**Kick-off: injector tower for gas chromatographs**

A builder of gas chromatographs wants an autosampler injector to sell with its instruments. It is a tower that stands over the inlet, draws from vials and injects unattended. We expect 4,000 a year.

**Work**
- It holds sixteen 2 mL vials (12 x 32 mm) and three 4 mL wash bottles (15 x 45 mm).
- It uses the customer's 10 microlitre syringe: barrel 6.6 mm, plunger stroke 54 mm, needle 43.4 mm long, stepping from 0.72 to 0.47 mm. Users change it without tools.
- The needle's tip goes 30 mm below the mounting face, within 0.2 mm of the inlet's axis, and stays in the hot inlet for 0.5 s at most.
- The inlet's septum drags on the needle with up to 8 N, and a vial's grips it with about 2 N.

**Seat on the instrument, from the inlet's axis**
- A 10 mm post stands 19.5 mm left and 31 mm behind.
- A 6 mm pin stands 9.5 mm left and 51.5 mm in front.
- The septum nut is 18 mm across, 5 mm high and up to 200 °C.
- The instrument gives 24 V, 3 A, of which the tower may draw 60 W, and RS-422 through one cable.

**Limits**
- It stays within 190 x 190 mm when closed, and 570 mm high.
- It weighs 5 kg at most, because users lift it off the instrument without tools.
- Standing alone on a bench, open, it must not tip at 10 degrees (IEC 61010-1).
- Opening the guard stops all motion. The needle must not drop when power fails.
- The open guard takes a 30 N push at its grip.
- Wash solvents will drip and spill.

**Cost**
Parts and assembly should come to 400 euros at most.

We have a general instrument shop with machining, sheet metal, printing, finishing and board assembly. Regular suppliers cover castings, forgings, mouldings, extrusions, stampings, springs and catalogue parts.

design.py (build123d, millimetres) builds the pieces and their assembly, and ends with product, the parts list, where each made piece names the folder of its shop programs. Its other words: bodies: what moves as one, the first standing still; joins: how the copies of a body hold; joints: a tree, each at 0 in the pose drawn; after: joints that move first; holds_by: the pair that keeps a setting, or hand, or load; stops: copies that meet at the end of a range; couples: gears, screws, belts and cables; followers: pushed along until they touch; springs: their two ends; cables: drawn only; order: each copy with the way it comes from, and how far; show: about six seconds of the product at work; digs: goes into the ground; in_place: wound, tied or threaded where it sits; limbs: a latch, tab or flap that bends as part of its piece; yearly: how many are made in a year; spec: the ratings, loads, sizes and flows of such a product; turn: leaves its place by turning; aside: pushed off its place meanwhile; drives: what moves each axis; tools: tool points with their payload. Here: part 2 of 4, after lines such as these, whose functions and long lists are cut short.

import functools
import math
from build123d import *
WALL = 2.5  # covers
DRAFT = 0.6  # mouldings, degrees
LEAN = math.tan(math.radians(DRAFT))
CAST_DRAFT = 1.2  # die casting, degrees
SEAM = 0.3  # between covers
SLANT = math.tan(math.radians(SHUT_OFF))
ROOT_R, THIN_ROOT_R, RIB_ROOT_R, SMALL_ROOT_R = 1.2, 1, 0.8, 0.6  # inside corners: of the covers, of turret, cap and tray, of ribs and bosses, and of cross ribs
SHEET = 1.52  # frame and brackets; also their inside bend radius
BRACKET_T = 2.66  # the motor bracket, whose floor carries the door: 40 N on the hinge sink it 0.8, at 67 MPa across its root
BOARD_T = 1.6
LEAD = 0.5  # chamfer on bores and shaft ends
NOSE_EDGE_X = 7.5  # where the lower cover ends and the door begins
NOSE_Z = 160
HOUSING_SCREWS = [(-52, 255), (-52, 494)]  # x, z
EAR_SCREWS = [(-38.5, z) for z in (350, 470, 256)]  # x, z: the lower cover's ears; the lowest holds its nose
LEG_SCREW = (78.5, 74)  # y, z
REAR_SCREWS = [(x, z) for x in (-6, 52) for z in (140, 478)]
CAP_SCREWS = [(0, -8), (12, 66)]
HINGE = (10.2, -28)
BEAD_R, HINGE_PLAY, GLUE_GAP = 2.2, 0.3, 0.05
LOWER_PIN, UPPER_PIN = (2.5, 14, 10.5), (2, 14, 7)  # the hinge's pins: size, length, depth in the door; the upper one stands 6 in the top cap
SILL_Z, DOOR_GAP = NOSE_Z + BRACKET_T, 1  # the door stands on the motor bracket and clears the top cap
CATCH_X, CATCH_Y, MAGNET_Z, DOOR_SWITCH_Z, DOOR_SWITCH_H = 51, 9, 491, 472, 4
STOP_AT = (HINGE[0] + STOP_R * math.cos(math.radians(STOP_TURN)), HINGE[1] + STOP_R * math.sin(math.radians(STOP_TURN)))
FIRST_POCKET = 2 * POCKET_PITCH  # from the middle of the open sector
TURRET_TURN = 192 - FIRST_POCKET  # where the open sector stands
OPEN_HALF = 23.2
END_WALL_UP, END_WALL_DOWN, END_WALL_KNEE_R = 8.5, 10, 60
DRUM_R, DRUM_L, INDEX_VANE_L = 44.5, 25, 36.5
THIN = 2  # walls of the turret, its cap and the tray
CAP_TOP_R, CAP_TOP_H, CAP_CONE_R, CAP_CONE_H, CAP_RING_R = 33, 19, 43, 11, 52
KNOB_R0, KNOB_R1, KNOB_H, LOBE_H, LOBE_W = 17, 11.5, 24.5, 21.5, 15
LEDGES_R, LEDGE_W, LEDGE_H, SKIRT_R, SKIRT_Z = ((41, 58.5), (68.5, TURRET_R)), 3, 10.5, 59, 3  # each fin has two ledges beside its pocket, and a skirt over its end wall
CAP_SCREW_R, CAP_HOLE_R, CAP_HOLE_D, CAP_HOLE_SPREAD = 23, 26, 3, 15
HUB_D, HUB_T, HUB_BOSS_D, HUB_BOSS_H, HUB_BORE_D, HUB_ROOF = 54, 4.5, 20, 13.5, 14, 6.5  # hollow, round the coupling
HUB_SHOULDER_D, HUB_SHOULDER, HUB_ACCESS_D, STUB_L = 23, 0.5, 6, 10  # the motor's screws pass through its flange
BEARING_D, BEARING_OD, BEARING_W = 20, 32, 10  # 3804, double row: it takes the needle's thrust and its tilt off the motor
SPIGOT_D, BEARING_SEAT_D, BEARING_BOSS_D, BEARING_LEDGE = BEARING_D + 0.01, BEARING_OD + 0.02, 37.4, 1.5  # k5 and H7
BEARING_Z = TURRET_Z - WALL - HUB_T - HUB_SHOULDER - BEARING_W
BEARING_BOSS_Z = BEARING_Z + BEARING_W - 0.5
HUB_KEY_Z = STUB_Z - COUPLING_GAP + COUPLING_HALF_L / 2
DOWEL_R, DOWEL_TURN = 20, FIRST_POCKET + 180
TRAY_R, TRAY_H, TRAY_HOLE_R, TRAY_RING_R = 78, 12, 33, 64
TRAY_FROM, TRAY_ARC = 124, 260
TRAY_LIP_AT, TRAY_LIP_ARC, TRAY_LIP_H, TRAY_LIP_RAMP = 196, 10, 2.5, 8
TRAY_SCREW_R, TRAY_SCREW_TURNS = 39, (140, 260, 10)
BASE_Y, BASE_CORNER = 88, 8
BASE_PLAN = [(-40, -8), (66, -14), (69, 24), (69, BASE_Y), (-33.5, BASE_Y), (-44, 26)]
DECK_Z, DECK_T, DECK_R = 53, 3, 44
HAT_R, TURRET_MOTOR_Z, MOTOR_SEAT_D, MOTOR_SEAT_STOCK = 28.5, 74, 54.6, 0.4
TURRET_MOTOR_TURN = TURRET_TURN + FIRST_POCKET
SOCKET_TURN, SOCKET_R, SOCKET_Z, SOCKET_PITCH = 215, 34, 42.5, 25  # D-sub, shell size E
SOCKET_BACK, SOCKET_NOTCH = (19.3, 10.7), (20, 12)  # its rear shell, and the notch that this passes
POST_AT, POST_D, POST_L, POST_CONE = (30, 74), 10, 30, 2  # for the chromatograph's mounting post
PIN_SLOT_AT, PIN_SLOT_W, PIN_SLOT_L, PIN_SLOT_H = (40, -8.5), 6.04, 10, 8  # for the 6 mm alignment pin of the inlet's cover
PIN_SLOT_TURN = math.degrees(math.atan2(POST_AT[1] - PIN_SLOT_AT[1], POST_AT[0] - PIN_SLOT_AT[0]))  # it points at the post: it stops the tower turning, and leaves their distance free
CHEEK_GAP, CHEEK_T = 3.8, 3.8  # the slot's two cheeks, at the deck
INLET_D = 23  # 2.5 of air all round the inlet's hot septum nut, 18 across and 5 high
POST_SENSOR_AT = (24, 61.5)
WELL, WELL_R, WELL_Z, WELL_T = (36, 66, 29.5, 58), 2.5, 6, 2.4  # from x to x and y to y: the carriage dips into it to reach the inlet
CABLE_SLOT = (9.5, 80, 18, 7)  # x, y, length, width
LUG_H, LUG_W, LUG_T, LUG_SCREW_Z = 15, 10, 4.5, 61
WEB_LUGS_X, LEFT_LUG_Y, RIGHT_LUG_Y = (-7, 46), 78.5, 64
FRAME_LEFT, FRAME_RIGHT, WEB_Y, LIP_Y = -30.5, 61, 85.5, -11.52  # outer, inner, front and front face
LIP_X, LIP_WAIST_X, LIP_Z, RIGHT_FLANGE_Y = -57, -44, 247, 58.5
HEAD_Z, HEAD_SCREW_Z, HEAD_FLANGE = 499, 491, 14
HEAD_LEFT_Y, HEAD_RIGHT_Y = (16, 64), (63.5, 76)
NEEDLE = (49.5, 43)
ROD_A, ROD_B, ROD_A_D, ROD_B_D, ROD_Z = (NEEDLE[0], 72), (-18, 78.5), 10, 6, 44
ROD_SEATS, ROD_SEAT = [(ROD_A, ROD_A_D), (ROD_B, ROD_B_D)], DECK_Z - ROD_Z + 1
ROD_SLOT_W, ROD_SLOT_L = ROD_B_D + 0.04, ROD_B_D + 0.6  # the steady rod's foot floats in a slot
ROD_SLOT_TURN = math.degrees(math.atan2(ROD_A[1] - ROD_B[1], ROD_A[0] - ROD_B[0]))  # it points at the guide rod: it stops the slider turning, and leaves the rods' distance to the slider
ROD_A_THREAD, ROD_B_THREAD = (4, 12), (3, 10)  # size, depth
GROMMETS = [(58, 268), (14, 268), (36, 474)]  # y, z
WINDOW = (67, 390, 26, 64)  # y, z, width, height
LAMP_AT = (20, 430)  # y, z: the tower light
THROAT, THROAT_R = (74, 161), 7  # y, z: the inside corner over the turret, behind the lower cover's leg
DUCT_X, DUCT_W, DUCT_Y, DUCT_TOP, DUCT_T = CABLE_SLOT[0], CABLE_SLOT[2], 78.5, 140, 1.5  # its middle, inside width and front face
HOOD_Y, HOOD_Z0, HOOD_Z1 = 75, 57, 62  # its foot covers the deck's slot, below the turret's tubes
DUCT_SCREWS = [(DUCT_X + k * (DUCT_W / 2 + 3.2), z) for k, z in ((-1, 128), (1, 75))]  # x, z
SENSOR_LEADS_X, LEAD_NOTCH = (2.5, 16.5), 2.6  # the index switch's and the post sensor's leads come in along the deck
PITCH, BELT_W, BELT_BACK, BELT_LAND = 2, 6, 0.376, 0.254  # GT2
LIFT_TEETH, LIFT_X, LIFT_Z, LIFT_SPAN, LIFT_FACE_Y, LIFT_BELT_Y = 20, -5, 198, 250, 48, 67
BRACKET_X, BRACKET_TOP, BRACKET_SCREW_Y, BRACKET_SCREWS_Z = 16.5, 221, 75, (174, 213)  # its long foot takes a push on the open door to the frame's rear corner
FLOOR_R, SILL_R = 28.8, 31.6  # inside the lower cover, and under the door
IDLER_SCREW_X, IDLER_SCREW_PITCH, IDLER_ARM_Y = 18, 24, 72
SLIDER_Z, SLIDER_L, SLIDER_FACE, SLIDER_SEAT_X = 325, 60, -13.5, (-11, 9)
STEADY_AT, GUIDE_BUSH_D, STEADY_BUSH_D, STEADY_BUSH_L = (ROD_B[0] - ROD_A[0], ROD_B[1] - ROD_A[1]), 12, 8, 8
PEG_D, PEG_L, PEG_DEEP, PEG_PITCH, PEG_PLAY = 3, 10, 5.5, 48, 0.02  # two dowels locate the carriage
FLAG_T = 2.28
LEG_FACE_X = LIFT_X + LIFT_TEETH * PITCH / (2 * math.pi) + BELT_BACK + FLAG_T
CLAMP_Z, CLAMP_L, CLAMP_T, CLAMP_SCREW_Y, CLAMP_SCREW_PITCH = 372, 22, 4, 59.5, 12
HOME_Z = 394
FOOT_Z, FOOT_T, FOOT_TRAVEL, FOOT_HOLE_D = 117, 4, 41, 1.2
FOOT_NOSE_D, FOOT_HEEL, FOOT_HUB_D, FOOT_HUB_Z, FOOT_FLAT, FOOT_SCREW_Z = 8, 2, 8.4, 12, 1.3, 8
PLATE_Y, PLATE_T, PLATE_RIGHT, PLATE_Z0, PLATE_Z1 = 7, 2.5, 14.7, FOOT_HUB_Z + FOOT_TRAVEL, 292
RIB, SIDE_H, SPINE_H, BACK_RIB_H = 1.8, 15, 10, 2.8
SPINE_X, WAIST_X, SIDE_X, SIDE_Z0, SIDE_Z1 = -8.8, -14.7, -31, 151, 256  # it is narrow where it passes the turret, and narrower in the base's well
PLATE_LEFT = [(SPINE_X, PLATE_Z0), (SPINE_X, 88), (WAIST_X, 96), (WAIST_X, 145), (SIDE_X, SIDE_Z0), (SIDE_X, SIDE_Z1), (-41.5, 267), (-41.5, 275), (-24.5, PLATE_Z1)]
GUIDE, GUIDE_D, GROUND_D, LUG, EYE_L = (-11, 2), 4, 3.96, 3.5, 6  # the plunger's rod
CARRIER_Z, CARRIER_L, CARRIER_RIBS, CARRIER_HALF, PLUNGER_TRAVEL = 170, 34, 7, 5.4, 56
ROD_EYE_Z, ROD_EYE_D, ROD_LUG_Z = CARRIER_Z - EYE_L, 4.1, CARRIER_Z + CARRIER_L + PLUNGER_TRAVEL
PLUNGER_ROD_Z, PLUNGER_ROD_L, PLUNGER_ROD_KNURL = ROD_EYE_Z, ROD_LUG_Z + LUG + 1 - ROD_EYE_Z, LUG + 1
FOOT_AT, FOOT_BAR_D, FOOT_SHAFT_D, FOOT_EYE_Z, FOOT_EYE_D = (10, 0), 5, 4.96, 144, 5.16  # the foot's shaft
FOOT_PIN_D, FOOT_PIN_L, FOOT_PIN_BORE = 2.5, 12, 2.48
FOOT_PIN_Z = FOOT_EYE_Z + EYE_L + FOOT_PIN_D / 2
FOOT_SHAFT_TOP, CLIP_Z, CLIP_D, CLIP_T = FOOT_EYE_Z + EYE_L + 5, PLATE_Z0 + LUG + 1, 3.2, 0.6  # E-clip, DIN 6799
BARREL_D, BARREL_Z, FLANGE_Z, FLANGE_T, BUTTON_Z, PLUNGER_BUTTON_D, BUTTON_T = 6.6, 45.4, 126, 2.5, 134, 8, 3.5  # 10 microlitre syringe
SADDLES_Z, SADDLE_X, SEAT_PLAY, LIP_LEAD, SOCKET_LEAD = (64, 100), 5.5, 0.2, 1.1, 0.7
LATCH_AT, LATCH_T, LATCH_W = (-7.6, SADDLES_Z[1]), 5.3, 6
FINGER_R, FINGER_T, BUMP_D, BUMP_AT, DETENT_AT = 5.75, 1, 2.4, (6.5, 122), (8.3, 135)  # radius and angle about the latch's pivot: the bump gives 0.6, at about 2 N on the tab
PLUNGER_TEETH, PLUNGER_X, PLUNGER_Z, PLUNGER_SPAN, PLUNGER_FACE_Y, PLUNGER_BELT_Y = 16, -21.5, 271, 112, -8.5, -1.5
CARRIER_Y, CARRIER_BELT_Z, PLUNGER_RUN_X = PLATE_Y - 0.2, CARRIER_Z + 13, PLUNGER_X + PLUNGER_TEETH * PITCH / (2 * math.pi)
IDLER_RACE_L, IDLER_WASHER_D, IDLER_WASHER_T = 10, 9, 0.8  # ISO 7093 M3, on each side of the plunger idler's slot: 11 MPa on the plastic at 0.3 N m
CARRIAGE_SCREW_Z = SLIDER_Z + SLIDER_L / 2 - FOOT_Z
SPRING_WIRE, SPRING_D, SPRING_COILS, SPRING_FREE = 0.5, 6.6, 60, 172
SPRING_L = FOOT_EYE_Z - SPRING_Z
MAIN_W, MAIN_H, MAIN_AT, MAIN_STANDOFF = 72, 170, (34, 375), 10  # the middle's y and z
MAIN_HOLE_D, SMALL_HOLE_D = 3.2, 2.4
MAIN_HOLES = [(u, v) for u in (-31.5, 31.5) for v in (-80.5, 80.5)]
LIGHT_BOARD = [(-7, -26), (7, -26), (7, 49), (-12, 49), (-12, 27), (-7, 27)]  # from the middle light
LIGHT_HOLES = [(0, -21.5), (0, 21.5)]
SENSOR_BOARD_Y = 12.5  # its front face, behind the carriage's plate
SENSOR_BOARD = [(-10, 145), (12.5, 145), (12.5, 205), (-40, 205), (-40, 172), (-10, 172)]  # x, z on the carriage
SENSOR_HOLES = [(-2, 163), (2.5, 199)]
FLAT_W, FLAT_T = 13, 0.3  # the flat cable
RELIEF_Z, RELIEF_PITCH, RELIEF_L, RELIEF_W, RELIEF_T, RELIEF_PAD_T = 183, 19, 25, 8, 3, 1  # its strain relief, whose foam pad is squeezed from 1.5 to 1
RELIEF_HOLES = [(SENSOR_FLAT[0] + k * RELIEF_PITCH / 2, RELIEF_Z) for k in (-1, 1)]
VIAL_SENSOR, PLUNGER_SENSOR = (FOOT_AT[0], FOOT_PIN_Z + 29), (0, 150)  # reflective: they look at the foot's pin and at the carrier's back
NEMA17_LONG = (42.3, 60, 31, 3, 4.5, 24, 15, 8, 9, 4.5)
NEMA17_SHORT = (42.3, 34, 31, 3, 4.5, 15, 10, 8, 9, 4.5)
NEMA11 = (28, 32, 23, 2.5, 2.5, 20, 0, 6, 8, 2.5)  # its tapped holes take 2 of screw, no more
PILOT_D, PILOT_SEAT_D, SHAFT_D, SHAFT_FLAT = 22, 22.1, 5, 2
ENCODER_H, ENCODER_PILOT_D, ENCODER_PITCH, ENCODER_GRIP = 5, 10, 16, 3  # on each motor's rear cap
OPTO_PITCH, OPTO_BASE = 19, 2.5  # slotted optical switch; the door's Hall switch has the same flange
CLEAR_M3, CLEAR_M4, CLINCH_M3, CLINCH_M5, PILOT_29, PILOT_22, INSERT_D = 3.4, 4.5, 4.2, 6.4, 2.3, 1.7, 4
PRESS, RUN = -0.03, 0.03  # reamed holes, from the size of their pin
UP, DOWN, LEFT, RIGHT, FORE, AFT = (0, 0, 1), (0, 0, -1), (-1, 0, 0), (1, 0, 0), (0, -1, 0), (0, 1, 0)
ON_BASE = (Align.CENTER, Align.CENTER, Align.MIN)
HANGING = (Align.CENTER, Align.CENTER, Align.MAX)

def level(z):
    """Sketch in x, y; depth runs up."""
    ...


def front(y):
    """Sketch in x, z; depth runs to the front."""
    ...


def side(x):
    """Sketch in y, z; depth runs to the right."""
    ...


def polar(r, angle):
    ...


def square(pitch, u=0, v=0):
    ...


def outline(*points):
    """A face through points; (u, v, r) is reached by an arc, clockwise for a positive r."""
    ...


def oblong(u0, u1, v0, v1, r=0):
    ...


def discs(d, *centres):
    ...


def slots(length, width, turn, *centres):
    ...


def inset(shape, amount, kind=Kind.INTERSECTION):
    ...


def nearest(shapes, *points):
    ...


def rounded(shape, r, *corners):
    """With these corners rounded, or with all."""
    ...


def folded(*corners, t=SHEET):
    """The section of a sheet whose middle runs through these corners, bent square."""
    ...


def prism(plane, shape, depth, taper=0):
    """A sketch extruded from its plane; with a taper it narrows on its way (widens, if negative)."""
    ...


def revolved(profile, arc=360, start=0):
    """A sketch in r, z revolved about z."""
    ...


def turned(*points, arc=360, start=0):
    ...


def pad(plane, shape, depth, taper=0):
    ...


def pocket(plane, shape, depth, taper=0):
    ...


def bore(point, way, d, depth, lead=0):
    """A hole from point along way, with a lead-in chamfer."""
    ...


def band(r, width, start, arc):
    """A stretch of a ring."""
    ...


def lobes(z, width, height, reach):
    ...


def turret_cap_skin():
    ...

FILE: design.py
def make_turret_cap():
    screws = [polar(CAP_SCREW_R, FIRST_POCKET + 120 * k) for k in range(3)]
    under = CAP_TOP_H - THIN
    with BuildPart() as room:
        add(turned((0, 0), (CAP_CONE_R - THIN + 0.3, 0), (CAP_CONE_R - THIN, CAP_CONE_H - 1), (CAP_TOP_R - 0.7, under), (KNOB_R0 - 0.8, under), (KNOB_R1 - 0.3, KNOB_H - WALL), (0, KNOB_H - WALL)))
        fillet([edge for edge in room.edges().filter_by(GeomType.CIRCLE) if edge.center().Z > 1 and abs(edge.radius - KNOB_R0) > 1], THIN_ROOT_R)
        for lobe in lobes(under, LOBE_W - 1.2, LOBE_H - CAP_TOP_H, CAP_TOP_R - 2.6):
            add(lobe.fillet(THIN_ROOT_R, lobe.edges().group_by(Axis.Z)[-1]))
        pocket(level(0), discs(6.6, *screws), LOBE_H, -DRAFT)
        fillet(room.edges(Select.NEW).group_by(Axis.Z)[-1], RIB_ROOT_R)
        for turn in (-OPEN_HALF, OPEN_HALF):  # each fin clears its end wall
            way = math.copysign(1, turn)
            pad(level(0).rotated((0, 0, turn)), oblong(CAP_RING_R + 0.1, 80, *sorted((-way * (THIN / 2 + SEAM), way * 5))), END_WALL_UP + 0.5, DRAFT)
            pad(level(0).rotated((0, 0, turn)), oblong(CAP_RING_R + 0.1, 80, -5, 5), SKIRT_Z)
    with BuildPart() as cap:
        add(turret_cap_skin())
        add(room.part, mode=Mode.SUBTRACT)
        pad(level(0), discs(6.6, *screws), 2, -DRAFT)  # the three sleeves clamp the turret on its hub
        pocket(level(LOBE_H), discs(CLEAR_M3, *screws), -LOBE_H, -DRAFT)
        pocket(level(under - 1), discs(CAP_HOLE_D, *[polar(CAP_HOLE_R, FIRST_POCKET + 60 + 120 * k + s * CAP_HOLE_SPREAD) for k in range(3) for s in (-1, 1)]), 2 * THIN)
    return cap.part


def make_tray():
    roots = [(r, WALL) for r in (TRAY_R - THIN, TRAY_RING_R + 1, TRAY_RING_R - 1, TRAY_HOLE_R + THIN)]
    section = outline((TRAY_HOLE_R, 0), (TRAY_R, 0), (TRAY_R - TRAY_H * LEAN, TRAY_H), (TRAY_R - THIN + TRAY_H * LEAN, TRAY_H), *roots[:2],
                      (TRAY_RING_R + 0.8, WALL + 2), (TRAY_RING_R - 0.8, WALL + 2), *roots[2:], (TRAY_HOLE_R + THIN - 0.2, 2 * WALL), (TRAY_HOLE_R + 0.2, 2 * WALL))
    with BuildPart() as tray:
        add(revolved(rounded(section, THIN_ROOT_R, *roots), TRAY_ARC + 10, TRAY_FROM - 5))
        ends = [polar(3 * TRAY_R, TRAY_FROM + TRAY_ARC), polar(3 * TRAY_R, TRAY_FROM)]
        pocket(level(0), outline((0, 0), *ends), TRAY_H + 1, -DRAFT)  # open at the rear, for the needle and the frame
        lip = prism(level(0), band(TRAY_R - THIN / 2, THIN, TRAY_LIP_AT, TRAY_LIP_ARC), -TRAY_LIP_H, DRAFT)
        add(lip - prism(side(0).rotated((0, 0, TRAY_LIP_AT)), outline((-1, 0), (0, 0), (TRAY_LIP_RAMP, -TRAY_LIP_H - 0.1), (-1, -TRAY_LIP_H - 0.1)), TRAY_R + 1))
        pocket(level(0), discs(CLEAR_M3, *[polar(TRAY_SCREW_R, a) for a in TRAY_SCREW_TURNS]), WALL)
    return tray.part


# Base

def lugs():
    """Where the frame is screwed to the base: a point on each seat, and the way the seat faces."""
    return [*[((x, WEB_Y, LUG_SCREW_Z), AFT) for x in WEB_LUGS_X], ((FRAME_LEFT + SHEET, LEFT_LUG_Y, LUG_SCREW_Z), LEFT), ((FRAME_RIGHT, RIGHT_LUG_Y, LUG_SCREW_Z), RIGHT)]


def lug_plan(point, way, inside, outside):
    x, y = point[:2]
    a, b = sorted((-inside * sum(way), outside * sum(way)))
    return oblong(x + a, x + b, y - LUG_W / 2, y + LUG_W / 2) if way[0] else oblong(x - LUG_W / 2, x + LUG_W / 2, y + a, y + b)


def deck_screws():
    return [*[polar(TRAY_SCREW_R, a) for a in TRAY_SCREW_TURNS], *[(0, DRUM_R + k * OPTO_PITCH / 2) for k in (-1, 1)], POST_SENSOR_AT]


def turret_motor_screws():
    return [polar(NEMA17_SHORT[2] / math.sqrt(2), TURRET_MOTOR_TURN + 45 + 90 * k) for k in range(4)]


def socket_plane():
    """Sketch across the socket's wall, from the socket's middle; depth runs outward."""
    return Plane((*polar(SOCKET_R, SOCKET_TURN), SOCKET_Z), x_dir=(*polar(1, SOCKET_TURN + 90), 0), z_dir=(*polar(1, SOCKET_TURN), -math.tan(math.radians(CAST_DRAFT))))


def deck_wells():
    """The carriage's well with its opening for the inlet, and the cored holes for the rods and the mounting post."""
    return [prism(level(DECK_Z), oblong(*WELL, WELL_R), WELL_Z - DECK_Z, CAST_DRAFT), prism(level(WELL_Z - DECK_T), discs(INLET_D, NEEDLE), DECK_T, -3 * CAST_DRAFT),
            prism(level(DECK_Z), discs(POST_D - 0.8, POST_AT), POST_CONE + 1 - POST_L, CAST_DRAFT),
            *[prism(level(DECK_Z), discs(d - 1.2, at), -ROD_SEAT, 2 * CAST_DRAFT) for at, d in ROD_SEATS]]


def cone(at, z, d, lead, height):
    """A lead-in that opens downward at z, for a bore of d."""
    return Pos(*at, z) * turned((0, 0), (d / 2 + lead, 0), (d / 2 + lead - height, height), (0, height))


def motor_room():
    roof = TURRET_MOTOR_Z - MOTOR_SEAT_STOCK
    return prism(level(roof), discs(2 * HAT_R - 2), -roof, -CAST_DRAFT)


def pin_slot_plane(z):
    """Sketch from the slot's middle, with x toward the mounting post; depth runs up."""
    return Plane((*PIN_SLOT_AT, z), x_dir=(*polar(1, PIN_SLOT_TURN), 0), z_dir=UP)


@functools.cache
def base_casting():
    under = DECK_Z - DECK_T
    plinth = rounded(outline(*BASE_PLAN), BASE_CORNER)
    with BuildPart() as room:
        pad(level(under), inset(plinth, 4), -under, -DRAFT * 1.5)
        for k in (-1, 1):
            pocket(pin_slot_plane(under), oblong(-PIN_SLOT_L / 2, PIN_SLOT_L / 2 - 0.5, *sorted((k * CHEEK_GAP / 2, k * (CHEEK_GAP / 2 + CHEEK_T)))), -under, DRAFT * 1.5)
    with BuildPart() as base:
        pad(level(under), plinth, -under, DRAFT)
        add(room.part, mode=Mode.SUBTRACT)
        pad(level(DECK_Z), rounded(inset(outline(*BASE_PLAN), -0.5), BASE_CORNER / 2), -DECK_T)
        pad(level(DECK_Z), discs(2 * DECK_R), -DECK_T)
        pad(level(DECK_Z), discs(2 * HAT_R + 5), TURRET_MOTOR_Z + DECK_T - DECK_Z, CAST_DRAFT)  # houses the turret's motor
        fillet([e for e in base.edges().filter_by(GeomType.CIRCLE).filter_by_position(Axis.Z, DECK_Z, DECK_Z) if abs(e.radius - HAT_R) < 3], 0.5)
        pad(level(TURRET_MOTOR_Z + DECK_T), discs(BEARING_BOSS_D), BEARING_BOSS_Z - TURRET_MOTOR_Z - DECK_T, CAST_DRAFT)
        pad(level(under), inset(oblong(*WELL, WELL_R), -WELL_T, Kind.ARC), WELL_Z - DECK_T - under, CAST_DRAFT)
        pad(level(under), discs(POST_D + 7.5, POST_AT), DECK_Z - POST_L - under, CAST_DRAFT)
        pad(level(under), oblong(POST_AT[0] - 1.5, POST_AT[0] + 1.5, POST_AT[1] + 6, BASE_Y - 2), DECK_Z - POST_L + 2 - under, CAST_DRAFT)
        for at, d in ROD_SEATS:
            pad(level(under), discs(d + 5, at), -ROD_SEAT, CAST_DRAFT)
        pad(level(under), oblong(ROD_B[0] - 3.5, ROD_B[0] + 3.5, ROD_B[1], BASE_Y - 2), -ROD_SEAT, CAST_DRAFT)  # ties the steady rod's boss to the wall
        pad(level(under), discs(6.5, *deck_screws()), -3, CAST_DRAFT)
        pad(level(under).rotated((0, 0, SOCKET_TURN)), oblong(SOCKET_R - 4, SOCKET_R + (under - SOCKET_Z) * math.tan(math.radians(CAST_DRAFT)), -17, 17), SOCKET_Z - 7.5 - under, CAST_DRAFT)
        pocket(level(SOCKET_Z + SOCKET_NOTCH[1] / 2).rotated((0, 0, SOCKET_TURN)), oblong(SOCKET_R - 6, SOCKET_R + 2, -SOCKET_NOTCH[0] / 2, SOCKET_NOTCH[0] / 2), -15, -CAST_DRAFT)
        for point, way in lugs():
            pad(level(DECK_Z), lug_plan(point, way, LUG_T, 0.7), LUG_H, CAST_DRAFT)
        add([motor_room(), *deck_wells()], mode=Mode.SUBTRACT)
        add(cone(POST_AT, DECK_Z - POST_L, POST_D, POST_CONE, POST_CONE + 1), mode=Mode.SUBTRACT)
        pocket(level(BEARING_Z + 0.4), discs(BEARING_OD - 1.6), BEARING_W, -2.5 * CAST_DRAFT)
        pocket(level(TURRET_MOTOR_Z + DECK_T), discs(BEARING_OD - 2 * BEARING_LEDGE), 1)  # only the outer ring stands on the ledge
        pocket(level(TURRET_MOTOR_Z + DECK_T), discs(PILOT_D - 0.7), -DECK_T - MOTOR_SEAT_STOCK)
        pocket(level(DECK_Z), slots(*CABLE_SLOT[2:], 0, CABLE_SLOT[:2]), -DECK_T, -2 * CAST_DRAFT)
    return base.part


def make_base():
    with BuildPart() as base:
        add(base_casting())
        for point, way in lugs():  # seats for the frame
            pocket(level(DECK_Z), inset(lug_plan(point, way, -1, 2), -1), LUG_H)
            bore(point, -Vector(way), 3, LUG_T + 1)
        pocket(level(TURRET_MOTOR_Z), discs(MOTOR_SEAT_D), -MOTOR_SEAT_STOCK)
        bore((0, 0, TURRET_MOTOR_Z + DECK_T), DOWN, PILOT_SEAT_D, DECK_T)  # NEMA 17 pilot
        pocket(level(TURRET_MOTOR_Z), discs(CLEAR_M3, *turret_motor_screws()), DECK_T)
        bore((0, 0, BEARING_BOSS_Z), DOWN, BEARING_SEAT_D, BEARING_BOSS_Z - BEARING_Z, LEAD)
        bore((*POST_AT, DECK_Z), DOWN, POST_D, POST_L)
        slot, half = pin_slot_plane(0), PIN_SLOT_W / 2
        flank = [(half + LEAD, 0), (half, LEAD), (half, PIN_SLOT_H)]
        pocket(Plane(slot.origin, x_dir=slot.y_dir, z_dir=slot.x_dir).offset(-PIN_SLOT_L / 2), outline(*flank, *[(-u, v) for u, v in flank[::-1]]), PIN_SLOT_L)
        for at, d in ROD_SEATS:
            bore((*at, DECK_Z), DOWN, d - 0.2, ROD_SEAT)
        bore((*ROD_A, DECK_Z), DOWN, ROD_A_D, ROD_SEAT - 0.5, LEAD)
        rod_slot = slots(ROD_SLOT_L, ROD_SLOT_W, ROD_SLOT_TURN, ROD_B)
        pocket(level(DECK_Z), rod_slot, 0.5 - ROD_SEAT)
        pocket(level(DECK_Z - LEAD), rod_slot, LEAD, -45)
        pocket(level(DECK_Z), discs(3, *deck_screws()), -DECK_T - 6)
        pocket(socket_plane().offset(1), discs(3, (-SOCKET_PITCH / 2, 0), (SOCKET_PITCH / 2, 0)), -7)
    return base.part


# Frame and brackets

def idler_screws():
    return [(IDLER_SCREW_X, LIFT_Z + LIFT_SPAN + k * IDLER_SCREW_PITCH / 2) for k in (-1, 1)]


def home_screws():
    return [(LEG_FACE_X - FLAG_T / 2 + k * OPTO_PITCH / 2, HOME_Z) for k in (-1, 1)]


def main_board_screws():
    return [(MAIN_AT[0] - u, MAIN_AT[1] + v) for u, v in MAIN_HOLES]


def make_frame():
    half, top = SHEET / 2, HEAD_Z + SHEET
    left, right, web, lip = FRAME_LEFT + half, FRAME_RIGHT + half, WEB_Y + half, LIP_Y + half
    y, z, width, height = WINDOW
    cutaway = outline((-20, 40), (THROAT[0], 40), THROAT, (56, THROAT[1]), (50, 167), (50, LIP_Z - 12), (38, LIP_Z), (-20, LIP_Z))
    with BuildPart() as frame:
        pad(level(DECK_Z), folded((LIP_X, lip), (left, lip), (left, web), (right, web), (right, RIGHT_FLANGE_Y)), top - DECK_Z)
        pocket(side(LIP_X - 1), rounded(cutaway, THROAT_R, THROAT), 35)  # clears the turret and the motor
        pocket(front(LIP_Y + 2), oblong(LIP_X - 10, LIP_WAIST_X, HOUSING_SCREWS[0][1] + 5, HOUSING_SCREWS[1][1] - 7, 3), 4)
        pocket(front(LIP_Y), discs(3.3, *HOUSING_SCREWS) + discs(CLINCH_M3, *EAR_SCREWS), -SHEET)
        left_holes = [(LEFT_LUG_Y, LUG_SCREW_Z), *[(BRACKET_SCREW_Y, z) for z in BRACKET_SCREWS_Z], *[(y, HEAD_SCREW_Z) for y in HEAD_LEFT_Y]]
        pocket(side(FRAME_LEFT), discs(CLEAR_M3, *left_holes) + discs(CLINCH_M3, *main_board_screws(), LEG_SCREW) + discs(16, *GROMMETS) + discs(10, LAMP_AT), SHEET)
        pocket(side(FRAME_LEFT), oblong(y - width / 2, y + width / 2, z - height / 2, z + height / 2, 4), SHEET)  # for the belt clamp's screws and the flat cable
        pocket(side(FRAME_RIGHT), discs(CLEAR_M3, (RIGHT_LUG_Y, LUG_SCREW_Z), *[(y, HEAD_SCREW_Z) for y in HEAD_RIGHT_Y]), SHEET)
        pocket(front(WEB_Y), discs(CLEAR_M3, *[(x, LUG_SCREW_Z) for x in WEB_LUGS_X]) + discs(CLINCH_M3, *REAR_SCREWS, *home_screws()) + discs(SMALL_HOLE_D, *DUCT_SCREWS), -SHEET)
        pocket(front(WEB_Y), slots(CLEAR_M3 + 4, CLEAR_M3, 90, *idler_screws()), -SHEET)  # the belt is tensioned here
    return frame.part


def make_head_plate():
    half, top = SHEET / 2, HEAD_Z + SHEET / 2
    left, right = FRAME_LEFT + SHEET + half, FRAME_RIGHT - half
    tab0, tab1 = CATCH_X - 6.5, CATCH_X + 5.4
    with BuildPart() as plate:
        pad(front(WEB_Y - 3), folded((left, HEAD_Z - HEAD_FLANGE), (left, top), (right, top), (right, HEAD_Z - HEAD_FLANGE)), WEB_Y - 3 + 16)
        pocket(level(HEAD_Z - 20), outline((-40, -20), (-40, 9), (-22, 9), (-14, -16), (14, -16), (tab0 - 12, CATCH_Y + 5), (tab1, CATCH_Y + 5), (tab1, RIGHT_FLANGE_Y), (70, RIGHT_FLANGE_Y), (70, -20)), 30)
        pad(side(tab0), folded((CATCH_Y + 6, top), (CATCH_Y + half, top), (CATCH_Y + half, DOOR_SWITCH_Z - 15)), tab1 - tab0)  # catches the door's magnet
        pocket(level(HEAD_Z), discs(CLEAR_M4, ROD_A) + discs(CLEAR_M3, ROD_B) + discs(CLINCH_M3, *CAP_SCREWS), SHEET)
        pocket(side(left - half), discs(CLINCH_M3, *[(y, HEAD_SCREW_Z) for y in HEAD_LEFT_Y]), SHEET)
        pocket(side(right - half), discs(CLINCH_M3, *[(y, HEAD_SCREW_Z) for y in HEAD_RIGHT_Y]), SHEET)
        pocket(front(CATCH_Y), discs(CLINCH_M3, *[(CATCH_X, DOOR_SWITCH_Z + k * OPTO_PITCH / 2) for k in (-1, 1)]), -SHEET)
    return plate.part


def bracket_pressing():
    half, low = BRACKET_T / 2, NOSE_Z + 8
    left, face, edge = FRAME_LEFT + SHEET + half, LIFT_FACE_Y + half, -22
    floor = outline((edge, 40), (edge, math.sqrt(FLOOR_R**2 - edge**2)), (-FLOOR_R, 0, -FLOOR_R), (*polar(FLOOR_R, -76), -FLOOR_R), (NOSE_EDGE_X + 0.3, -28), (NOSE_EDGE_X + 0.3, -30.8),
                    (HINGE[0] + 1, -30.8), polar(SILL_R, -60), (*polar(SILL_R, -20), -SILL_R), (21.5, 12), (BRACKET_X, 20), (BRACKET_X, 40))
    with BuildPart() as bracket:
        pad(level(low), folded((left, BRACKET_SCREW_Y + 6), (left, face), (BRACKET_X, face), t=BRACKET_T), BRACKET_TOP - low)
        pad(side(edge), folded((face, low), (face, NOSE_Z + half), (40, NOSE_Z + half), t=BRACKET_T), BRACKET_X - edge)
        fillet(bracket.edges().filter_by(Axis.Y).sort_by_distance((edge, face, low))[0], 1.5)
        pad(level(NOSE_Z), floor, BRACKET_T)  # closes the nose from below and carries the door
        pocket(front(LIFT_FACE_Y), discs(PILOT_D + 0.3, (LIFT_X, LIFT_Z)), -BRACKET_T)  # NEMA 17
    return bracket.part


def bracket_holes():
    """Mouth, way and diameter: for the door's pin and its stop, the motor's screws, and the frame's two, which are tapped."""
    return [((*HINGE, SILL_Z), DOWN, LOWER_PIN[0] + HINGE_PLAY), ((*STOP_AT, SILL_Z), DOWN, CLINCH_M3),
            *[((x, LIFT_FACE_Y + BRACKET_T, z), FORE, CLEAR_M3) for x, z in square(NEMA17_LONG[2], LIFT_X, LIFT_Z)],
            *[((FRAME_LEFT + SHEET, BRACKET_SCREW_Y, z), RIGHT, 3) for z in BRACKET_SCREWS_Z]]


def make_motor_bracket():
    with BuildPart() as bracket:
        add(bracket_pressing())
        for point, way, d in bracket_holes():
            bore(point, way, d, BRACKET_T)
    return bracket.part


def duct_profile(wall=0):
    """Seen from the side; with a wall, the room inside. Its open ends lean, for the mould's halves meet across them."""
    y, hood = DUCT_Y + wall, HOOD_Y + wall
    low, top = DECK_Z + (WEB_Y - hood) * SLANT, DUCT_TOP - (WEB_Y - y) * SLANT
    return prism(side(DUCT_X - DUCT_W), outline((WEB_Y, DECK_Z), (hood, low), (hood, HOOD_Z0 - wall / 3), (y, HOOD_Z1 - wall / 3), (y, top), (WEB_Y, DUCT_TOP)), 2 * DUCT_W)


def duct_room():
    """The leads' passage, and the screws' pilot holes."""
    with BuildPart() as passage:
        pad(front(WEB_Y), oblong(DUCT_X - DUCT_W / 2, DUCT_X + DUCT_W / 2, DECK_Z - 2, DUCT_TOP + 2), WEB_Y - HOOD_Y, DRAFT)
        add(duct_profile(DUCT_T), mode=Mode.INTERSECT)
        fillet([e for e in passage.edges().filter_by_position(Axis.Y, HOOD_Y, DUCT_Y + DUCT_T + 0.1) if abs(e.center().X - DUCT_X) > DUCT_W / 4], RIB_ROOT_R)
    return [passage.part, *prism(front(WEB_Y), discs(PILOT_22, *DUCT_SCREWS), 5.5).solids()]


def make_duct():
    half = DUCT_W / 2 + DUCT_T
    with BuildPart() as duct:
        pad(front(WEB_Y), oblong(DUCT_X - half, DUCT_X + half, DECK_Z - 2, DUCT_TOP + 2), WEB_Y - HOOD_Y + 1, DRAFT)
        add(duct_profile(), mode=Mode.INTERSECT)
        chamfer([e for e in duct.edges().filter_by_position(Axis.Y, HOOD_Y - 1, DUCT_Y + 0.1) if abs(e.center().X - DUCT_X) > DUCT_W / 2], 0.5)
        pad(front(WEB_Y), discs(4.8, *DUCT_SCREWS), WEB_Y - DUCT_Y - 0.6, DRAFT)
        add(duct_room(), mode=Mode.SUBTRACT)
        pocket(front(HOOD_Y), slots(2 * LEAD_NOTCH, LEAD_NOTCH, 90, *[(x, DECK_Z) for x in SENSOR_LEADS_X]), -DUCT_T)
    return duct.part


def make_idler_bracket():
    """Its origin lies on the idler's axis, at the arm's front face."""
    half, foot, x = SHEET / 2, WEB_Y - IDLER_ARM_Y, IDLER_SCREW_X - LIFT_X
    with BuildPart() as bracket:
        pad(level(-18), folded((-8, half), (x - 11, half), (x - 11, foot - half), (x + 6, foot - half)), 36)
        pocket(front(0), discs(CLINCH_M5), -SHEET)
        pocket(front(foot), discs(CLINCH_M3, *[(x, k * IDLER_SCREW_PITCH / 2) for k in (-1, 1)]), SHEET)
    return bracket.part


def make_rod(d, thread, depth):
    length = HEAD_Z - ROD_Z
    with BuildPart() as rod:
        Cylinder(d / 2, length, align=ON_BASE)
        chamfer(rod.edges().filter_by(GeomType.CIRCLE), LEAD)
        bore((0, 0, length), DOWN, thread, depth)
    return rod.part


def make_guide_rod():
    return make_rod(ROD_A_D, *ROD_A_THREAD)


def make_steady_rod():
    return make_rod(ROD_B_D, *ROD_B_THREAD)


def hub_access_holes():
    """They stand over the motor's screws, so that the motor comes out downward with the hub in place."""
    return [tuple(Vector(at).rotate(Axis.Z, -TURRET_TURN))[:2] for at in turret_motor_screws()]

def make_hub():
    """z = 0 is the face that carries the turret. Its shoulder stands on the bearing's inner ring and sets the turret's height; the bearing alone guides it."""
    seat, roof, stub = -HUB_T - HUB_SHOULDER, HUB_BOSS_H - HUB_ROOF, (SHAFT_D + PRESS) / 2
    end = seat - BEARING_W
    with BuildPart() as hub:
        add(turned((stub, roof), (HUB_BORE_D / 2, roof), (HUB_BORE_D / 2, end), (SPIGOT_D / 2 - LEAD, end), (SPIGOT_D / 2, end + LEAD), (SPIGOT_D / 2, seat),
                   (HUB_SHOULDER_D / 2, seat), (HUB_SHOULDER_D / 2, -HUB_T), (HUB_D / 2, -HUB_T), (HUB_D / 2, 0), (HUB_BOSS_D / 2, 0),
                   (HUB_BOSS_D / 2, HUB_BOSS_H - LEAD), (HUB_BOSS_D / 2 - LEAD, HUB_BOSS_H), (stub + LEAD, HUB_BOSS_H), (stub, HUB_BOSS_H - LEAD)))
        with PolarLocations(CAP_SCREW_R, 3, FIRST_POCKET):
            Hole(3 / 2, HUB_T)
        bore((*polar(DOWEL_R, DOWEL_TURN), 0), DOWN, 3 + PRESS, HUB_T)
        pocket(level(0), discs(HUB_ACCESS_D, *hub_access_holes()), -HUB_T)
        bore((HUB_BOSS_D / 2, 0, HUB_KEY_Z), LEFT, CLEAR_M3, HUB_BOSS_D / 2)  # for the coupling's upper set screw
    return hub.part


# Slider, with its origin on the guide rod

def slider_section(stock=0):
    (bx, by), leg, screws = STEADY_AT, LEG_FACE_X - ROD_A[0], CLAMP_SCREW_Y - ROD_A[1]
    with BuildSketch() as section:
        Circle(GUIDE_BUSH_D / 2 + 2)
        add(discs(11.4, (bx, by)))
        add(oblong(*SLIDER_SEAT_X, SLIDER_FACE - stock, SLIDER_FACE + 2.5) + oblong(-3.5, 3.5, SLIDER_FACE, -3))  # the carriage's seat
        add(oblong(bx, 0, 3.5, 6))
        add(oblong(leg, leg + 2.5, screws - 4, 4) + oblong(leg, leg + 6, screws - 4, screws + 3))  # takes the belt clamp
        add(discs(GUIDE_BUSH_D - stock, (0, 0)) + discs(STEADY_BUSH_D - 0.9, STEADY_AT), mode=Mode.SUBTRACT)
    return section.sketch


def make_slider():
    middle = SLIDER_L / 2
    with BuildPart() as slider:
        pad(level(0), slider_section(), SLIDER_L)
        for point, way in (((0, 0, 0), UP), ((0, 0, SLIDER_L), DOWN)):
            bore(point, way, GUIDE_BUSH_D, 1, LEAD)
        bore((*STEADY_AT, SLIDER_L), DOWN, STEADY_BUSH_D, STEADY_BUSH_L, LEAD)
        bore((0, SLIDER_FACE, middle), AFT, 4, -SLIDER_FACE)
        for k in (-1, 1):
            bore((0, SLIDER_FACE, middle + k * PEG_PITCH / 2), AFT, PEG_D + PRESS, PEG_DEEP, 0.3)
            bore((0, SLIDER_FACE, middle + k * PEG_PITCH / 2), AFT, PEG_D - 0.2, PEG_DEEP + 0.5)
            bore((LEG_FACE_X - ROD_A[0], CLAMP_SCREW_Y - ROD_A[1], CLAMP_Z - SLIDER_Z + k * CLAMP_SCREW_PITCH / 2), RIGHT, 3, 6)
    return slider.part


def make_home_flag():
    """Backs the belt and reaches up into the home switch. Drawn flat, from the middle between its screws."""
    arm, top = ROD_A[1] + 2.5 - CLAMP_SCREW_Y, SLIDER_Z + SLIDER_L - CLAMP_Z
    with BuildPart() as flag:
        pad(level(0), outline((-4, -CLAMP_L / 2), (arm, -CLAMP_L / 2), (arm, top + 1), (arm + 5.5, top + 1), (arm + 5.5, HOME_Z - CLAMP_Z + 2), (arm - 3, HOME_Z - CLAMP_Z + 2),
                              (arm - 9, CLAMP_L / 2), (-4, CLAMP_L / 2)), FLAG_T)
        pocket(level(0), discs(CLEAR_M3, (0, -CLAMP_SCREW_PITCH / 2), (0, CLAMP_SCREW_PITCH / 2)), FLAG_T)
    return flag.part


def belt_ribs(plane, count):
    """Ribs that sit between a belt's teeth; the plane's x runs along the belt, its y away from the belt's land."""
    for k in range(count):
        u = (k - (count - 1) / 2) * PITCH
        pad(plane, outline((u - 0.28, 0), (u + 0.28, 0), (u + 0.58, 1.1), (u - 0.58, 1.1)), BELT_W + 0.2)


def make_belt_clamp():
    """z = 0 is its heel on the flag; x runs from the screws across the belt."""
    belt, land = LIFT_BELT_Y - CLAMP_SCREW_Y, BELT_BACK + BELT_LAND - 0.05
    with BuildPart() as clamp:
        pad(level(land + 0.8), oblong(-4, belt + BELT_W / 2 + 0.1, -CLAMP_L / 2, CLAMP_L / 2, 0.5), CLAMP_T - land - 0.8)
        pad(level(0), oblong(-4, belt - BELT_W / 2 - 0.5, -CLAMP_L / 2, CLAMP_L / 2, 0.5), land + 0.8)
        belt_ribs(Plane((belt - BELT_W / 2 - 0.1, 0, land), x_dir=AFT, z_dir=RIGHT), 9)
        pocket(level(0), discs(CLEAR_M3, (0, -CLAMP_SCREW_PITCH / 2), (0, CLAMP_SCREW_PITCH / 2)), 5)
    return clamp.part


# Syringe carriage

def carriage_well():
    return prism(front(SLIDER_FACE + ROD_A[1] - NEEDLE[1] - WALL), discs(8.2, (0, CARRIAGE_SCREW_Z)), 6, -DRAFT)


def eye_half(at, d, z, way):
    """An eye across the mould's pull is two half seats, one over the other: this is the room of the one that opens to the rear (way 1) or to the front (-1)."""
    (x, y), mouth = at, way * (PLATE_Y + PLATE_T + BACK_RIB_H)
    flare = abs(mouth - y) * (SLANT if way > 0 else LEAN)  # the core's pin shuts on the cavity
    middle = [(v, z + EYE_L / 2 + (v - y) * SLANT) for v in (-15, 15)]
    end = [(v, z - (v - y + d / 2) * SLANT if way > 0 else z + EYE_L + 1) for v in (15, -15)]
    slot = discs(d, at) + outline((x - d / 2, y), (x + d / 2, y), (x + d / 2 + flare, mouth), (x - d / 2 - flare, mouth))
    return prism(level(z - 1), slot, EYE_L + 3) & prism(side(x - d), outline(*middle, *end), 2 * d)


def eye_halves(way):
    return [eye_half(FOOT_AT, FOOT_EYE_D, FOOT_EYE_Z, way), eye_half(GUIDE, ROD_EYE_D, ROD_EYE_Z, way)]


def pegs():
    return [(0, CARRIAGE_SCREW_Z + k * PEG_PITCH / 2) for k in (-1, 1)]


def carriage_channel():
    """The spine and the side walls lie about the needle's line, so that its thrust and the foot's spring hardly bend the carriage."""
    rear, seat, spine, knee = PLATE_Y + PLATE_T, SLIDER_FACE + ROD_A[1] - NEEDLE[1], SPINE_X + RIB, PLATE_LEFT[3][1]
    face, back, low, high = front(PLATE_Y), front(rear), CARRIAGE_SCREW_Z - SLIDER_L / 2, CARRIAGE_SCREW_Z + SLIDER_L / 2
    with BuildPart() as channel:
        pad(back, outline(*PLATE_LEFT, (PLATE_RIGHT, PLATE_Z1), (PLATE_RIGHT, PLATE_Z0)), PLATE_T)
        pad(face, oblong(SPINE_X, spine, PLATE_Z0, ROD_EYE_Z + 1), SPINE_H, DRAFT)
        pad(face, oblong(SIDE_X, SIDE_X + RIB, SIDE_Z0, SIDE_Z1) + oblong(PLATE_RIGHT - RIB, PLATE_RIGHT, FOOT_EYE_Z, high), SIDE_H, DRAFT)
        pad(back, oblong(PLATE_RIGHT - RIB, PLATE_RIGHT, PLATE_Z0, PLATE_Z1) + oblong(SPINE_X, spine, PLATE_Z0, low), -BACK_RIB_H)
        for x in (-9, 8):  # these bear on the slider
            pad(back, oblong(x - 1, x + 1, low, high), rear - seat, DRAFT)
        roots = channel.edges().filter_by(Axis.Z).filter_by_position(Axis.Y, PLATE_Y - 0.01, rear + 0.01).filter_by_position(Axis.X, SIDE_X + 1, PLATE_RIGHT - 1)
        fillet([edge for edge in roots - nearest(roots, (SPINE_X, PLATE_Y, knee)) if edge.length > SLIDER_L - 1], RIB_ROOT_R)
        pad(face, outline(*PLATE_LEFT[3:5], (SIDE_X, SIDE_Z0 + RIB), (WAIST_X, knee + RIB), (spine - 0.5, knee + RIB), (spine - 0.5, knee)), SPINE_H, DRAFT)
        fillet(nearest(channel.edges(), (SIDE_X + RIB, PLATE_Y / 2, SIDE_Z0 + 1), (WAIST_X + 1, PLATE_Y, knee + RIB), (SPINE_X, PLATE_Y / 2, knee + RIB), (SPINE_X, PLATE_Y, ROD_EYE_Z - 5)), SMALL_ROOT_R)
    return channel.part


def carriage_moulding():
    rear, seat, (gx, gy), (fx, fy) = PLATE_Y + PLATE_T, SLIDER_FACE + ROD_A[1] - NEEDLE[1], GUIDE, FOOT_AT
    face, back, barrel, spine = front(PLATE_Y), front(rear), BARREL_D / 2, SPINE_X + RIB
    (lx, lz), low, high, slot = LATCH_AT, FLANGE_Z, FLANGE_Z + FLANGE_T + 0.12, (FOOT_PIN_D + SEAT_PLAY) / 2
    motor = [(PLUNGER_X + u, PLUNGER_Z + v) for u, v in (polar(NEMA11[2] / math.sqrt(2), 90 * k) for k in range(4))]  # it stands on a corner, clear of the rod
    idler, detent = (PLUNGER_X, PLUNGER_Z - PLUNGER_SPAN), Vector(LATCH_AT) + polar(*DETENT_AT)
    with BuildPart() as body:
        for z in SADDLES_Z:  # the barrel lies in these
            add(prism(face, oblong(spine - 0.5, SADDLE_X, z - 1.5, z + 1.5), PLATE_Y, DRAFT) - prism(level(z - 2), discs(BARREL_D + SEAT_PLAY, (0, -SEAT_PLAY / 2)), 4))
        for z, notch in ((low - THIN, BARREL_D + SEAT_PLAY), (high, 3)):  # flange guide
            add(prism(face, oblong(spine - 0.5, SADDLE_X, z, z + THIN), PLATE_Y + barrel + LIP_LEAD, DRAFT)
                - prism(level(z - 1), discs(notch) + outline((-notch / 2, 0), (notch / 2, 0), (notch / 2 + 0.4, -5), (-notch / 2 - 0.4, -5)), 4))
        pocket(side(SPINE_X), outline((-barrel, low), (-barrel - 1.5, low - 1.5), (-barrel - 1.5, high + 1.5), (-barrel, high)), SADDLE_X - SPINE_X)  # leads the flange in
        for z, length in ((PLATE_Z0, LUG), (FOOT_EYE_Z, EYE_L)):  # the foot's shaft runs in these
            pad(face, oblong(fx - 4, PLATE_RIGHT, z, z + length), PLATE_Y - fy + 4.4, DRAFT)
        for z, length in ((ROD_EYE_Z, EYE_L), (ROD_LUG_Z, LUG)):  # and these hold the plunger's rod
            pad(face, oblong(gx - 4, gx + 4, z, z + length), PLATE_Y - gy + 4, DRAFT)
        add(carriage_channel())
        pad(face, discs(7.2, LATCH_AT), PLATE_Y + barrel, DRAFT)
        fillet(nearest(body.edges(), (SPINE_X, PLATE_Y, FLANGE_Z)), RIB_ROOT_R)
        fillet(nearest(body.edges(), *[(spine, PLATE_Y / 2, z) for z in (SADDLES_Z[0] - 1.5, SADDLES_Z[0] + 1.5, low - THIN, high + THIN)]), SMALL_ROOT_R)
        shut, raised = lz - LATCH_W / 2 + 0.1, lx - LATCH_W / 2 + 0.1
        pad(face, oblong(barrel + 0.3, SADDLE_X, shut - 4.5, shut), PLATE_Y + barrel + 2.5, DRAFT)  # the latch's stops; its finger snaps past the upper one's nose
        pad(face, oblong(detent.X - BUMP_D / 2, raised, lz + 8.5, lz + 11.5) + slots(2 * BUMP_D + 1, BUMP_D, 90, (detent.X, detent.Y + (BUMP_D + 1) / 2)), PLATE_Y + barrel + LATCH_T, DRAFT)
        pad(face, discs(5.8, *motor), PLATE_Y - PLUNGER_FACE_Y, DRAFT)  # NEMA 11
        pad(face, slots(IDLER_WASHER_D + 2.4, IDLER_WASHER_D + 0.4, 90, idler), PLATE_Y - PLUNGER_BELT_Y - IDLER_RACE_L / 2 - IDLER_WASHER_T, DRAFT)
        pad(back, discs(11.6, (0, CARRIAGE_SCREW_Z)) + discs(6.6, *pegs()), rear - seat, DRAFT)
        pad(back, discs(4.8, *SENSOR_HOLES, *RELIEF_HOLES), rear - SENSOR_BOARD_Y)
        add([carriage_well(), *eye_halves(1), *eye_halves(-1)], mode=Mode.SUBTRACT)
        pocket(front(seat), discs(CLEAR_M4, (0, CARRIAGE_SCREW_Z)), WALL)
        pocket(front(seat), discs(PEG_D - 0.6, *pegs()), seat - PLATE_Y)
        pocket(front(SENSOR_BOARD_Y), discs(PILOT_22, *SENSOR_HOLES, *RELIEF_HOLES), SENSOR_BOARD_Y - PLATE_Y + RIB_ROOT_R)
        pocket(back, discs(14.5, (PLUNGER_X, PLUNGER_Z)) + oblong(-3, 3, PLUNGER_SENSOR[1] - 3, PLUNGER_SENSOR[1] + 3, 1), PLATE_T)
        pocket(back, oblong(fx - slot, fx + slot, FOOT_EYE_Z + EYE_L, FOOT_PIN_Z + FOOT_TRAVEL + 3), PLATE_T)  # keeps the foot from turning; the pin never reaches its upper end
        pocket(back, discs(2.7, *motor), rear - PLUNGER_FACE_Y, -DRAFT)
        pocket(back, slots(5.4, CLEAR_M3, 90, idler), 8, -DRAFT)  # the belt is tensioned here
        pocket(back, discs(CLEAR_M3, LATCH_AT), rear + barrel, -DRAFT)
        pocket(front(-barrel), discs(INSERT_D, LATCH_AT), -6)
    return body.part


def make_carriage():
    seat = SLIDER_FACE + ROD_A[1] - NEEDLE[1]
    with BuildPart() as body:
        add(carriage_moulding())
        bore((*FOOT_AT, PLATE_Z0 - 1), UP, FOOT_BAR_D + RUN, LUG + 2)
        bore((*GUIDE, ROD_LUG_Z - 1), UP, GUIDE_D + PRESS, LUG + 2)
        pocket(front(seat), discs(PEG_D + PEG_PLAY, *pegs()), seat - PLATE_Y)
    return body.part


def carrier_socket(beyond=0):
    """Takes the plunger's button, with a lead-in at its mouth."""
    r, top, mouth = (PLUNGER_BUTTON_D + SEAT_PLAY) / 2, BUTTON_Z + BUTTON_T, BUTTON_Z - 2
    wide = r + (top - mouth) * LEAN
    return Pos(0, -SEAT_PLAY / 2) * turned((0, top), (r, top), (wide, mouth + SOCKET_LEAD), (wide + SOCKET_LEAD, mouth), (wide + SOCKET_LEAD, mouth - 1 - beyond), (0, mouth - 1 - beyond))


def carrier_hollow():
    """Cores out the block behind the belt."""
    return prism(front(CARRIER_Y), oblong(PLUNGER_RUN_X - 1.5, PLUNGER_RUN_X + 0.7, CARRIER_BELT_Z - 5.2, CARRIER_BELT_Z + 5.2), 3.3, DRAFT)


def carrier_moulding():
    (gx, gy), rear, top, half = GUIDE, CARRIER_Y, CARRIER_Z + CARRIER_L, CARRIER_HALF
    land, back, mouth = PLUNGER_RUN_X - BELT_LAND + 0.03, PLUNGER_RUN_X + BELT_BACK, PLUNGER_BELT_Y - BELT_W / 2
    middle, screw = CARRIER_BELT_Z, (0, BUTTON_Z + BUTTON_T - 2)
    with BuildPart() as carrier:
        pad(front(rear), outline((land - 3, CARRIER_Z), (-half, CARRIER_Z), (-half, BUTTON_Z - 2), (half, BUTTON_Z - 2), (half, middle + 7), (gx + 4, top), (gx - 4, top),
                                 (gx - 4, middle + 7), (land - 3, middle + 7)), 2.2)
        for z in (CARRIER_Z + LUG / 2, top - LUG / 2):  # eyes for the rod
            pad(front(rear), oblong(gx - 4, gx + 4, z - LUG / 2, z + LUG / 2), rear - gy + 4, DRAFT)
        pad(front(rear), oblong(-half, half, BUTTON_Z - 2, BUTTON_Z + BUTTON_T + 2), rear + 6, DRAFT)
        for u in (-half, half - 1.5):  # the arm down to the button is a channel
            pad(front(rear), oblong(u, u + 1.5, BUTTON_Z + BUTTON_T, middle + 7), rear + 1, DRAFT)
        pad(front(-5), discs(6.7, screw), 4, DRAFT)
        for u0, u1 in ((land - 3, land - 0.8), (back - 0.1, back + 2)):  # the belt lies between these
            pad(front(rear), oblong(u0, u1, middle - 7, middle + 7), rear - mouth, DRAFT)
        belt_ribs(Plane((land, mouth + BELT_W + 0.2, middle), x_dir=UP, z_dir=FORE), CARRIER_RIBS)
        pad(front(rear), oblong(land - 1.5, back + 0.5, middle - 7, middle + 7), rear - mouth - BELT_W - 0.2, DRAFT)
        add([carrier_socket(), carrier_hollow()], mode=Mode.SUBTRACT)
        pocket(front(-9), discs(INSERT_D, screw), -4)
        pocket(front(-5), discs(3.2, screw), -2)
    return carrier.part


def make_carrier():
    with BuildPart() as carrier:
        add(carrier_moulding())
        bore((*GUIDE, CARRIER_Z - 1), UP, GUIDE_D + RUN, CARRIER_L + 2)
    return carrier.part


def make_latch():
    """About its pivot; z runs to the front."""
    reach = 6 - LATCH_AT[0]
    with BuildPart() as latch:
        pad(level(0), oblong(0, reach, -LATCH_W / 2, LATCH_W / 2), 2.8)
        pad(level(0), discs(7.8), LATCH_T, DRAFT)
        pad(level(0), oblong(reach - 2.2, reach, -LATCH_W / 2, LATCH_W / 2), 9, DRAFT)  # finger tab
        pad(level(0), band(FINGER_R, FINGER_T, 0, BUMP_AT[1]) + band(FINGER_R - 1, FINGER_T + 2, 0, 20), LATCH_T, DRAFT)  # a spring finger, whose bump holds the latch shut
        pad(level(0), discs(BUMP_D, polar(*BUMP_AT)), LATCH_T, DRAFT)
        pocket(level(0), discs(4.2), LATCH_T)
    return latch.part


def relief_channel():
    return prism(level(0), oblong(-FLAT_W / 2 - 0.2, FLAT_W / 2 + 0.2, -RELIEF_W, RELIEF_W), FLAT_T + RELIEF_PAD_T, DRAFT)


def make_strain_relief():
    """z = 0 is its two heels on the carriage board; the flat cable and its pad lie between them."""
    with BuildPart() as relief:
        pad(level(0), oblong(-RELIEF_L / 2, RELIEF_L / 2, -RELIEF_W / 2, RELIEF_W / 2, 2), RELIEF_T, DRAFT)
        add(relief_channel(), mode=Mode.SUBTRACT)
        with Locations(level(RELIEF_T)), GridLocations(RELIEF_PITCH, 0, 2, 1):
            Hole(SMALL_HOLE_D / 2)
    return relief.part


def foot_socket():
    """D-shaped: the foot's screw draws the shaft's flat against it, and so sets the needle's hole on its line."""
    x, y = FOOT_AT
    return discs(FOOT_SHAFT_D + 0.1, FOOT_AT) & oblong(x - 3, x + 3, y - FOOT_FLAT, y + 3)


def foot_moulding():
    (x, y), r = FOOT_AT, FOOT_NOSE_D / 2
    with BuildPart() as foot:
        add(turned((0, 0), (r - LEAD, 0), (r, FOOT_HEEL), (0, FOOT_HEEL)))  # the nose lands on the vial's cap or the septum nut
        pad(level(FOOT_HEEL), slots(x + FOOT_NOSE_D, FOOT_NOSE_D, 0, (x / 2, y)), FOOT_T - FOOT_HEEL)
        pad(level(FOOT_HEEL), discs(FOOT_HUB_D, FOOT_AT) + oblong(x - 3, x + 3, y - FOOT_HUB_D / 2, y), FOOT_HUB_Z - FOOT_HEEL, DRAFT)
        add(turned((0, 0), (FOOT_HOLE_D / 2, 0), (FOOT_HOLE_D / 2, FOOT_T - 1.5), (2, FOOT_T), (0, FOOT_T)), mode=Mode.SUBTRACT)  # leads the needle in
        pocket(level(FOOT_HUB_Z), foot_socket(), FOOT_T - FOOT_HUB_Z)
    return foot.part


def make_foot():
    with BuildPart() as foot:
        add(foot_moulding())
        bore((FOOT_AT[0], FOOT_AT[1] - FOOT_HUB_D / 2, FOOT_SCREW_Z), AFT, 2.7, FOOT_HUB_D / 2)
    return foot.part


def make_foot_shaft():
    """Its flat, the thread and the pin's hole are cut in one set-up."""
    top, r, groove = FOOT_SHAFT_TOP, FOOT_SHAFT_D / 2, CLIP_Z + CLIP_T + 0.05
    with BuildPart() as shaft:
        add(turned((0, FOOT_T), (r - LEAD, FOOT_T), (r, FOOT_T + LEAD), (r, CLIP_Z), (CLIP_D / 2, CLIP_Z), (CLIP_D / 2, groove), (r, groove), (r, top - LEAD), (r - LEAD, top), (0, top)))
        pocket(front(-FOOT_FLAT), oblong(-FOOT_BAR_D, FOOT_BAR_D, 0, FOOT_HUB_Z + 0.5), FOOT_BAR_D)
        bore((0, -FOOT_BAR_D, FOOT_SCREW_Z), AFT, 2.5, 2 * FOOT_BAR_D)
        bore((0, -FOOT_BAR_D, FOOT_PIN_Z), AFT, FOOT_PIN_BORE, 2 * FOOT_BAR_D)
    return shaft.part


def make_plunger_rod():
    """Its knurled head bites into the upper lug; the ground length passes the carrier and stands in the lower eye."""
    top, r, head, neck = PLUNGER_ROD_L, GROUND_D / 2, GUIDE_D / 2, PLUNGER_ROD_L - PLUNGER_ROD_KNURL
    with BuildPart() as rod:
        add(turned((0, 0), (r - LEAD, 0), (r, LEAD), (r, neck), (head, neck), (head, top - LEAD), (head - LEAD, top), (0, top)))
    return rod.part


def make_foot_spring():
    with BuildPart() as spring:
        pad(level(0), discs(SPRING_D) - discs(SPRING_D - 2 * SPRING_WIRE), SPRING_L)
    return spring.part


# Boards

def make_board(shape, holes, d):
    with BuildPart() as board:
        pad(level(0), shape - discs(d, *holes), BOARD_T)
    return board.part


def make_main_board():
    return make_board(oblong(-MAIN_W / 2, MAIN_W / 2, -MAIN_H / 2, MAIN_H / 2), MAIN_HOLES, MAIN_HOLE_D)


def make_indicator_board():
    return make_board(outline(*LIGHT_BOARD), LIGHT_HOLES, SMALL_HOLE_D)


def make_carriage_board():
    return make_board(outline(*SENSOR_BOARD), SENSOR_HOLES + RELIEF_HOLES, SMALL_HOLE_D)


# Bought parts

def motor_block(motor, top, tall):
    with BuildPart() as block:
        with Locations((0, 0, top)):
            Box(motor[0], motor[0], tall, align=HANGING)
        chamfer(block.edges().filter_by(Axis.Z), motor[9])
    return block.part


def make_motor_caps(motor):
    size, length, pitch, thread, deep, _, _, fore, aft, _ = motor
    with BuildPart() as caps:
        add([motor_block(motor, 0, fore), motor_block(motor, aft - length, aft)])
        pad(level(0), discs(PILOT_D), 2)
        pocket(level(2), discs(SHAFT_D + 0.2), -2 - length)
        pocket(level(-length), discs(ENCODER_PILOT_D), 3)
        pocket(level(-length), discs(2, *encoder_screws()), 4)
        pocket(level(0), discs(thread, *square(pitch)), -deep)
        pocket(front(-size / 2), oblong(-3.2, 3.2, 0.6 * aft - length - 1.6, 0.6 * aft - length + 1.6), -2)  # where the lead comes out
    return caps.part


def make_motor_stator(motor):
    with BuildPart() as stator:
        add(motor_block(motor, -motor[7], motor[1] - motor[7] - motor[8]))
        pocket(level(0), discs(SHAFT_D + 0.2), -motor[1])
    return stator.part


def make_motor_shaft(motor):
    length, flat, low = motor[5], motor[6], -motor[1]
    with BuildPart() as shaft:
        pad(level(low), discs(SHAFT_D), length - low)
        chamfer(shaft.edges().group_by(Axis.Z)[-1], 0.3)
        if flat:
            pocket(level(length), oblong(-SHAFT_D, SHAFT_D, SHAFT_FLAT, SHAFT_D), -flat)
    return shaft.part


def encoder_screws():
    return [(k * ENCODER_PITCH / 2, 0) for k in (-1, 1)]


def make_encoder():
    """z = 0 is the motor's rear face, in whose recess its pilot stands; its chip lies under the pocket's floor."""
    with BuildPart() as encoder:
        pad(level(0), discs(ENCODER_PITCH + 7) + oblong(-5, 5, -13, 0, 1), -ENCODER_H)
        chamfer(encoder.edges().group_by(Axis.Z)[0], 0.6)
        pad(level(0), discs(ENCODER_PILOT_D - 0.05), 1)
        pocket(level(1), discs(8.2), -4)
        pocket(level(0), discs(2.2, *encoder_screws()), -ENCODER_H)
        pocket(level(-ENCODER_GRIP), discs(4.2, *encoder_screws()), -ENCODER_H)
    return encoder.part


def make_encoder_magnet():
    """A magnet, poled across, in a cup that is bonded on the rear end of the motor's shaft."""
    r = (SHAFT_D + RUN) / 2
    return turned((0, 0), (r, 0), (r, 2.5), (3.5, 2.5), (3.5, -2.5), (0, -2.5))
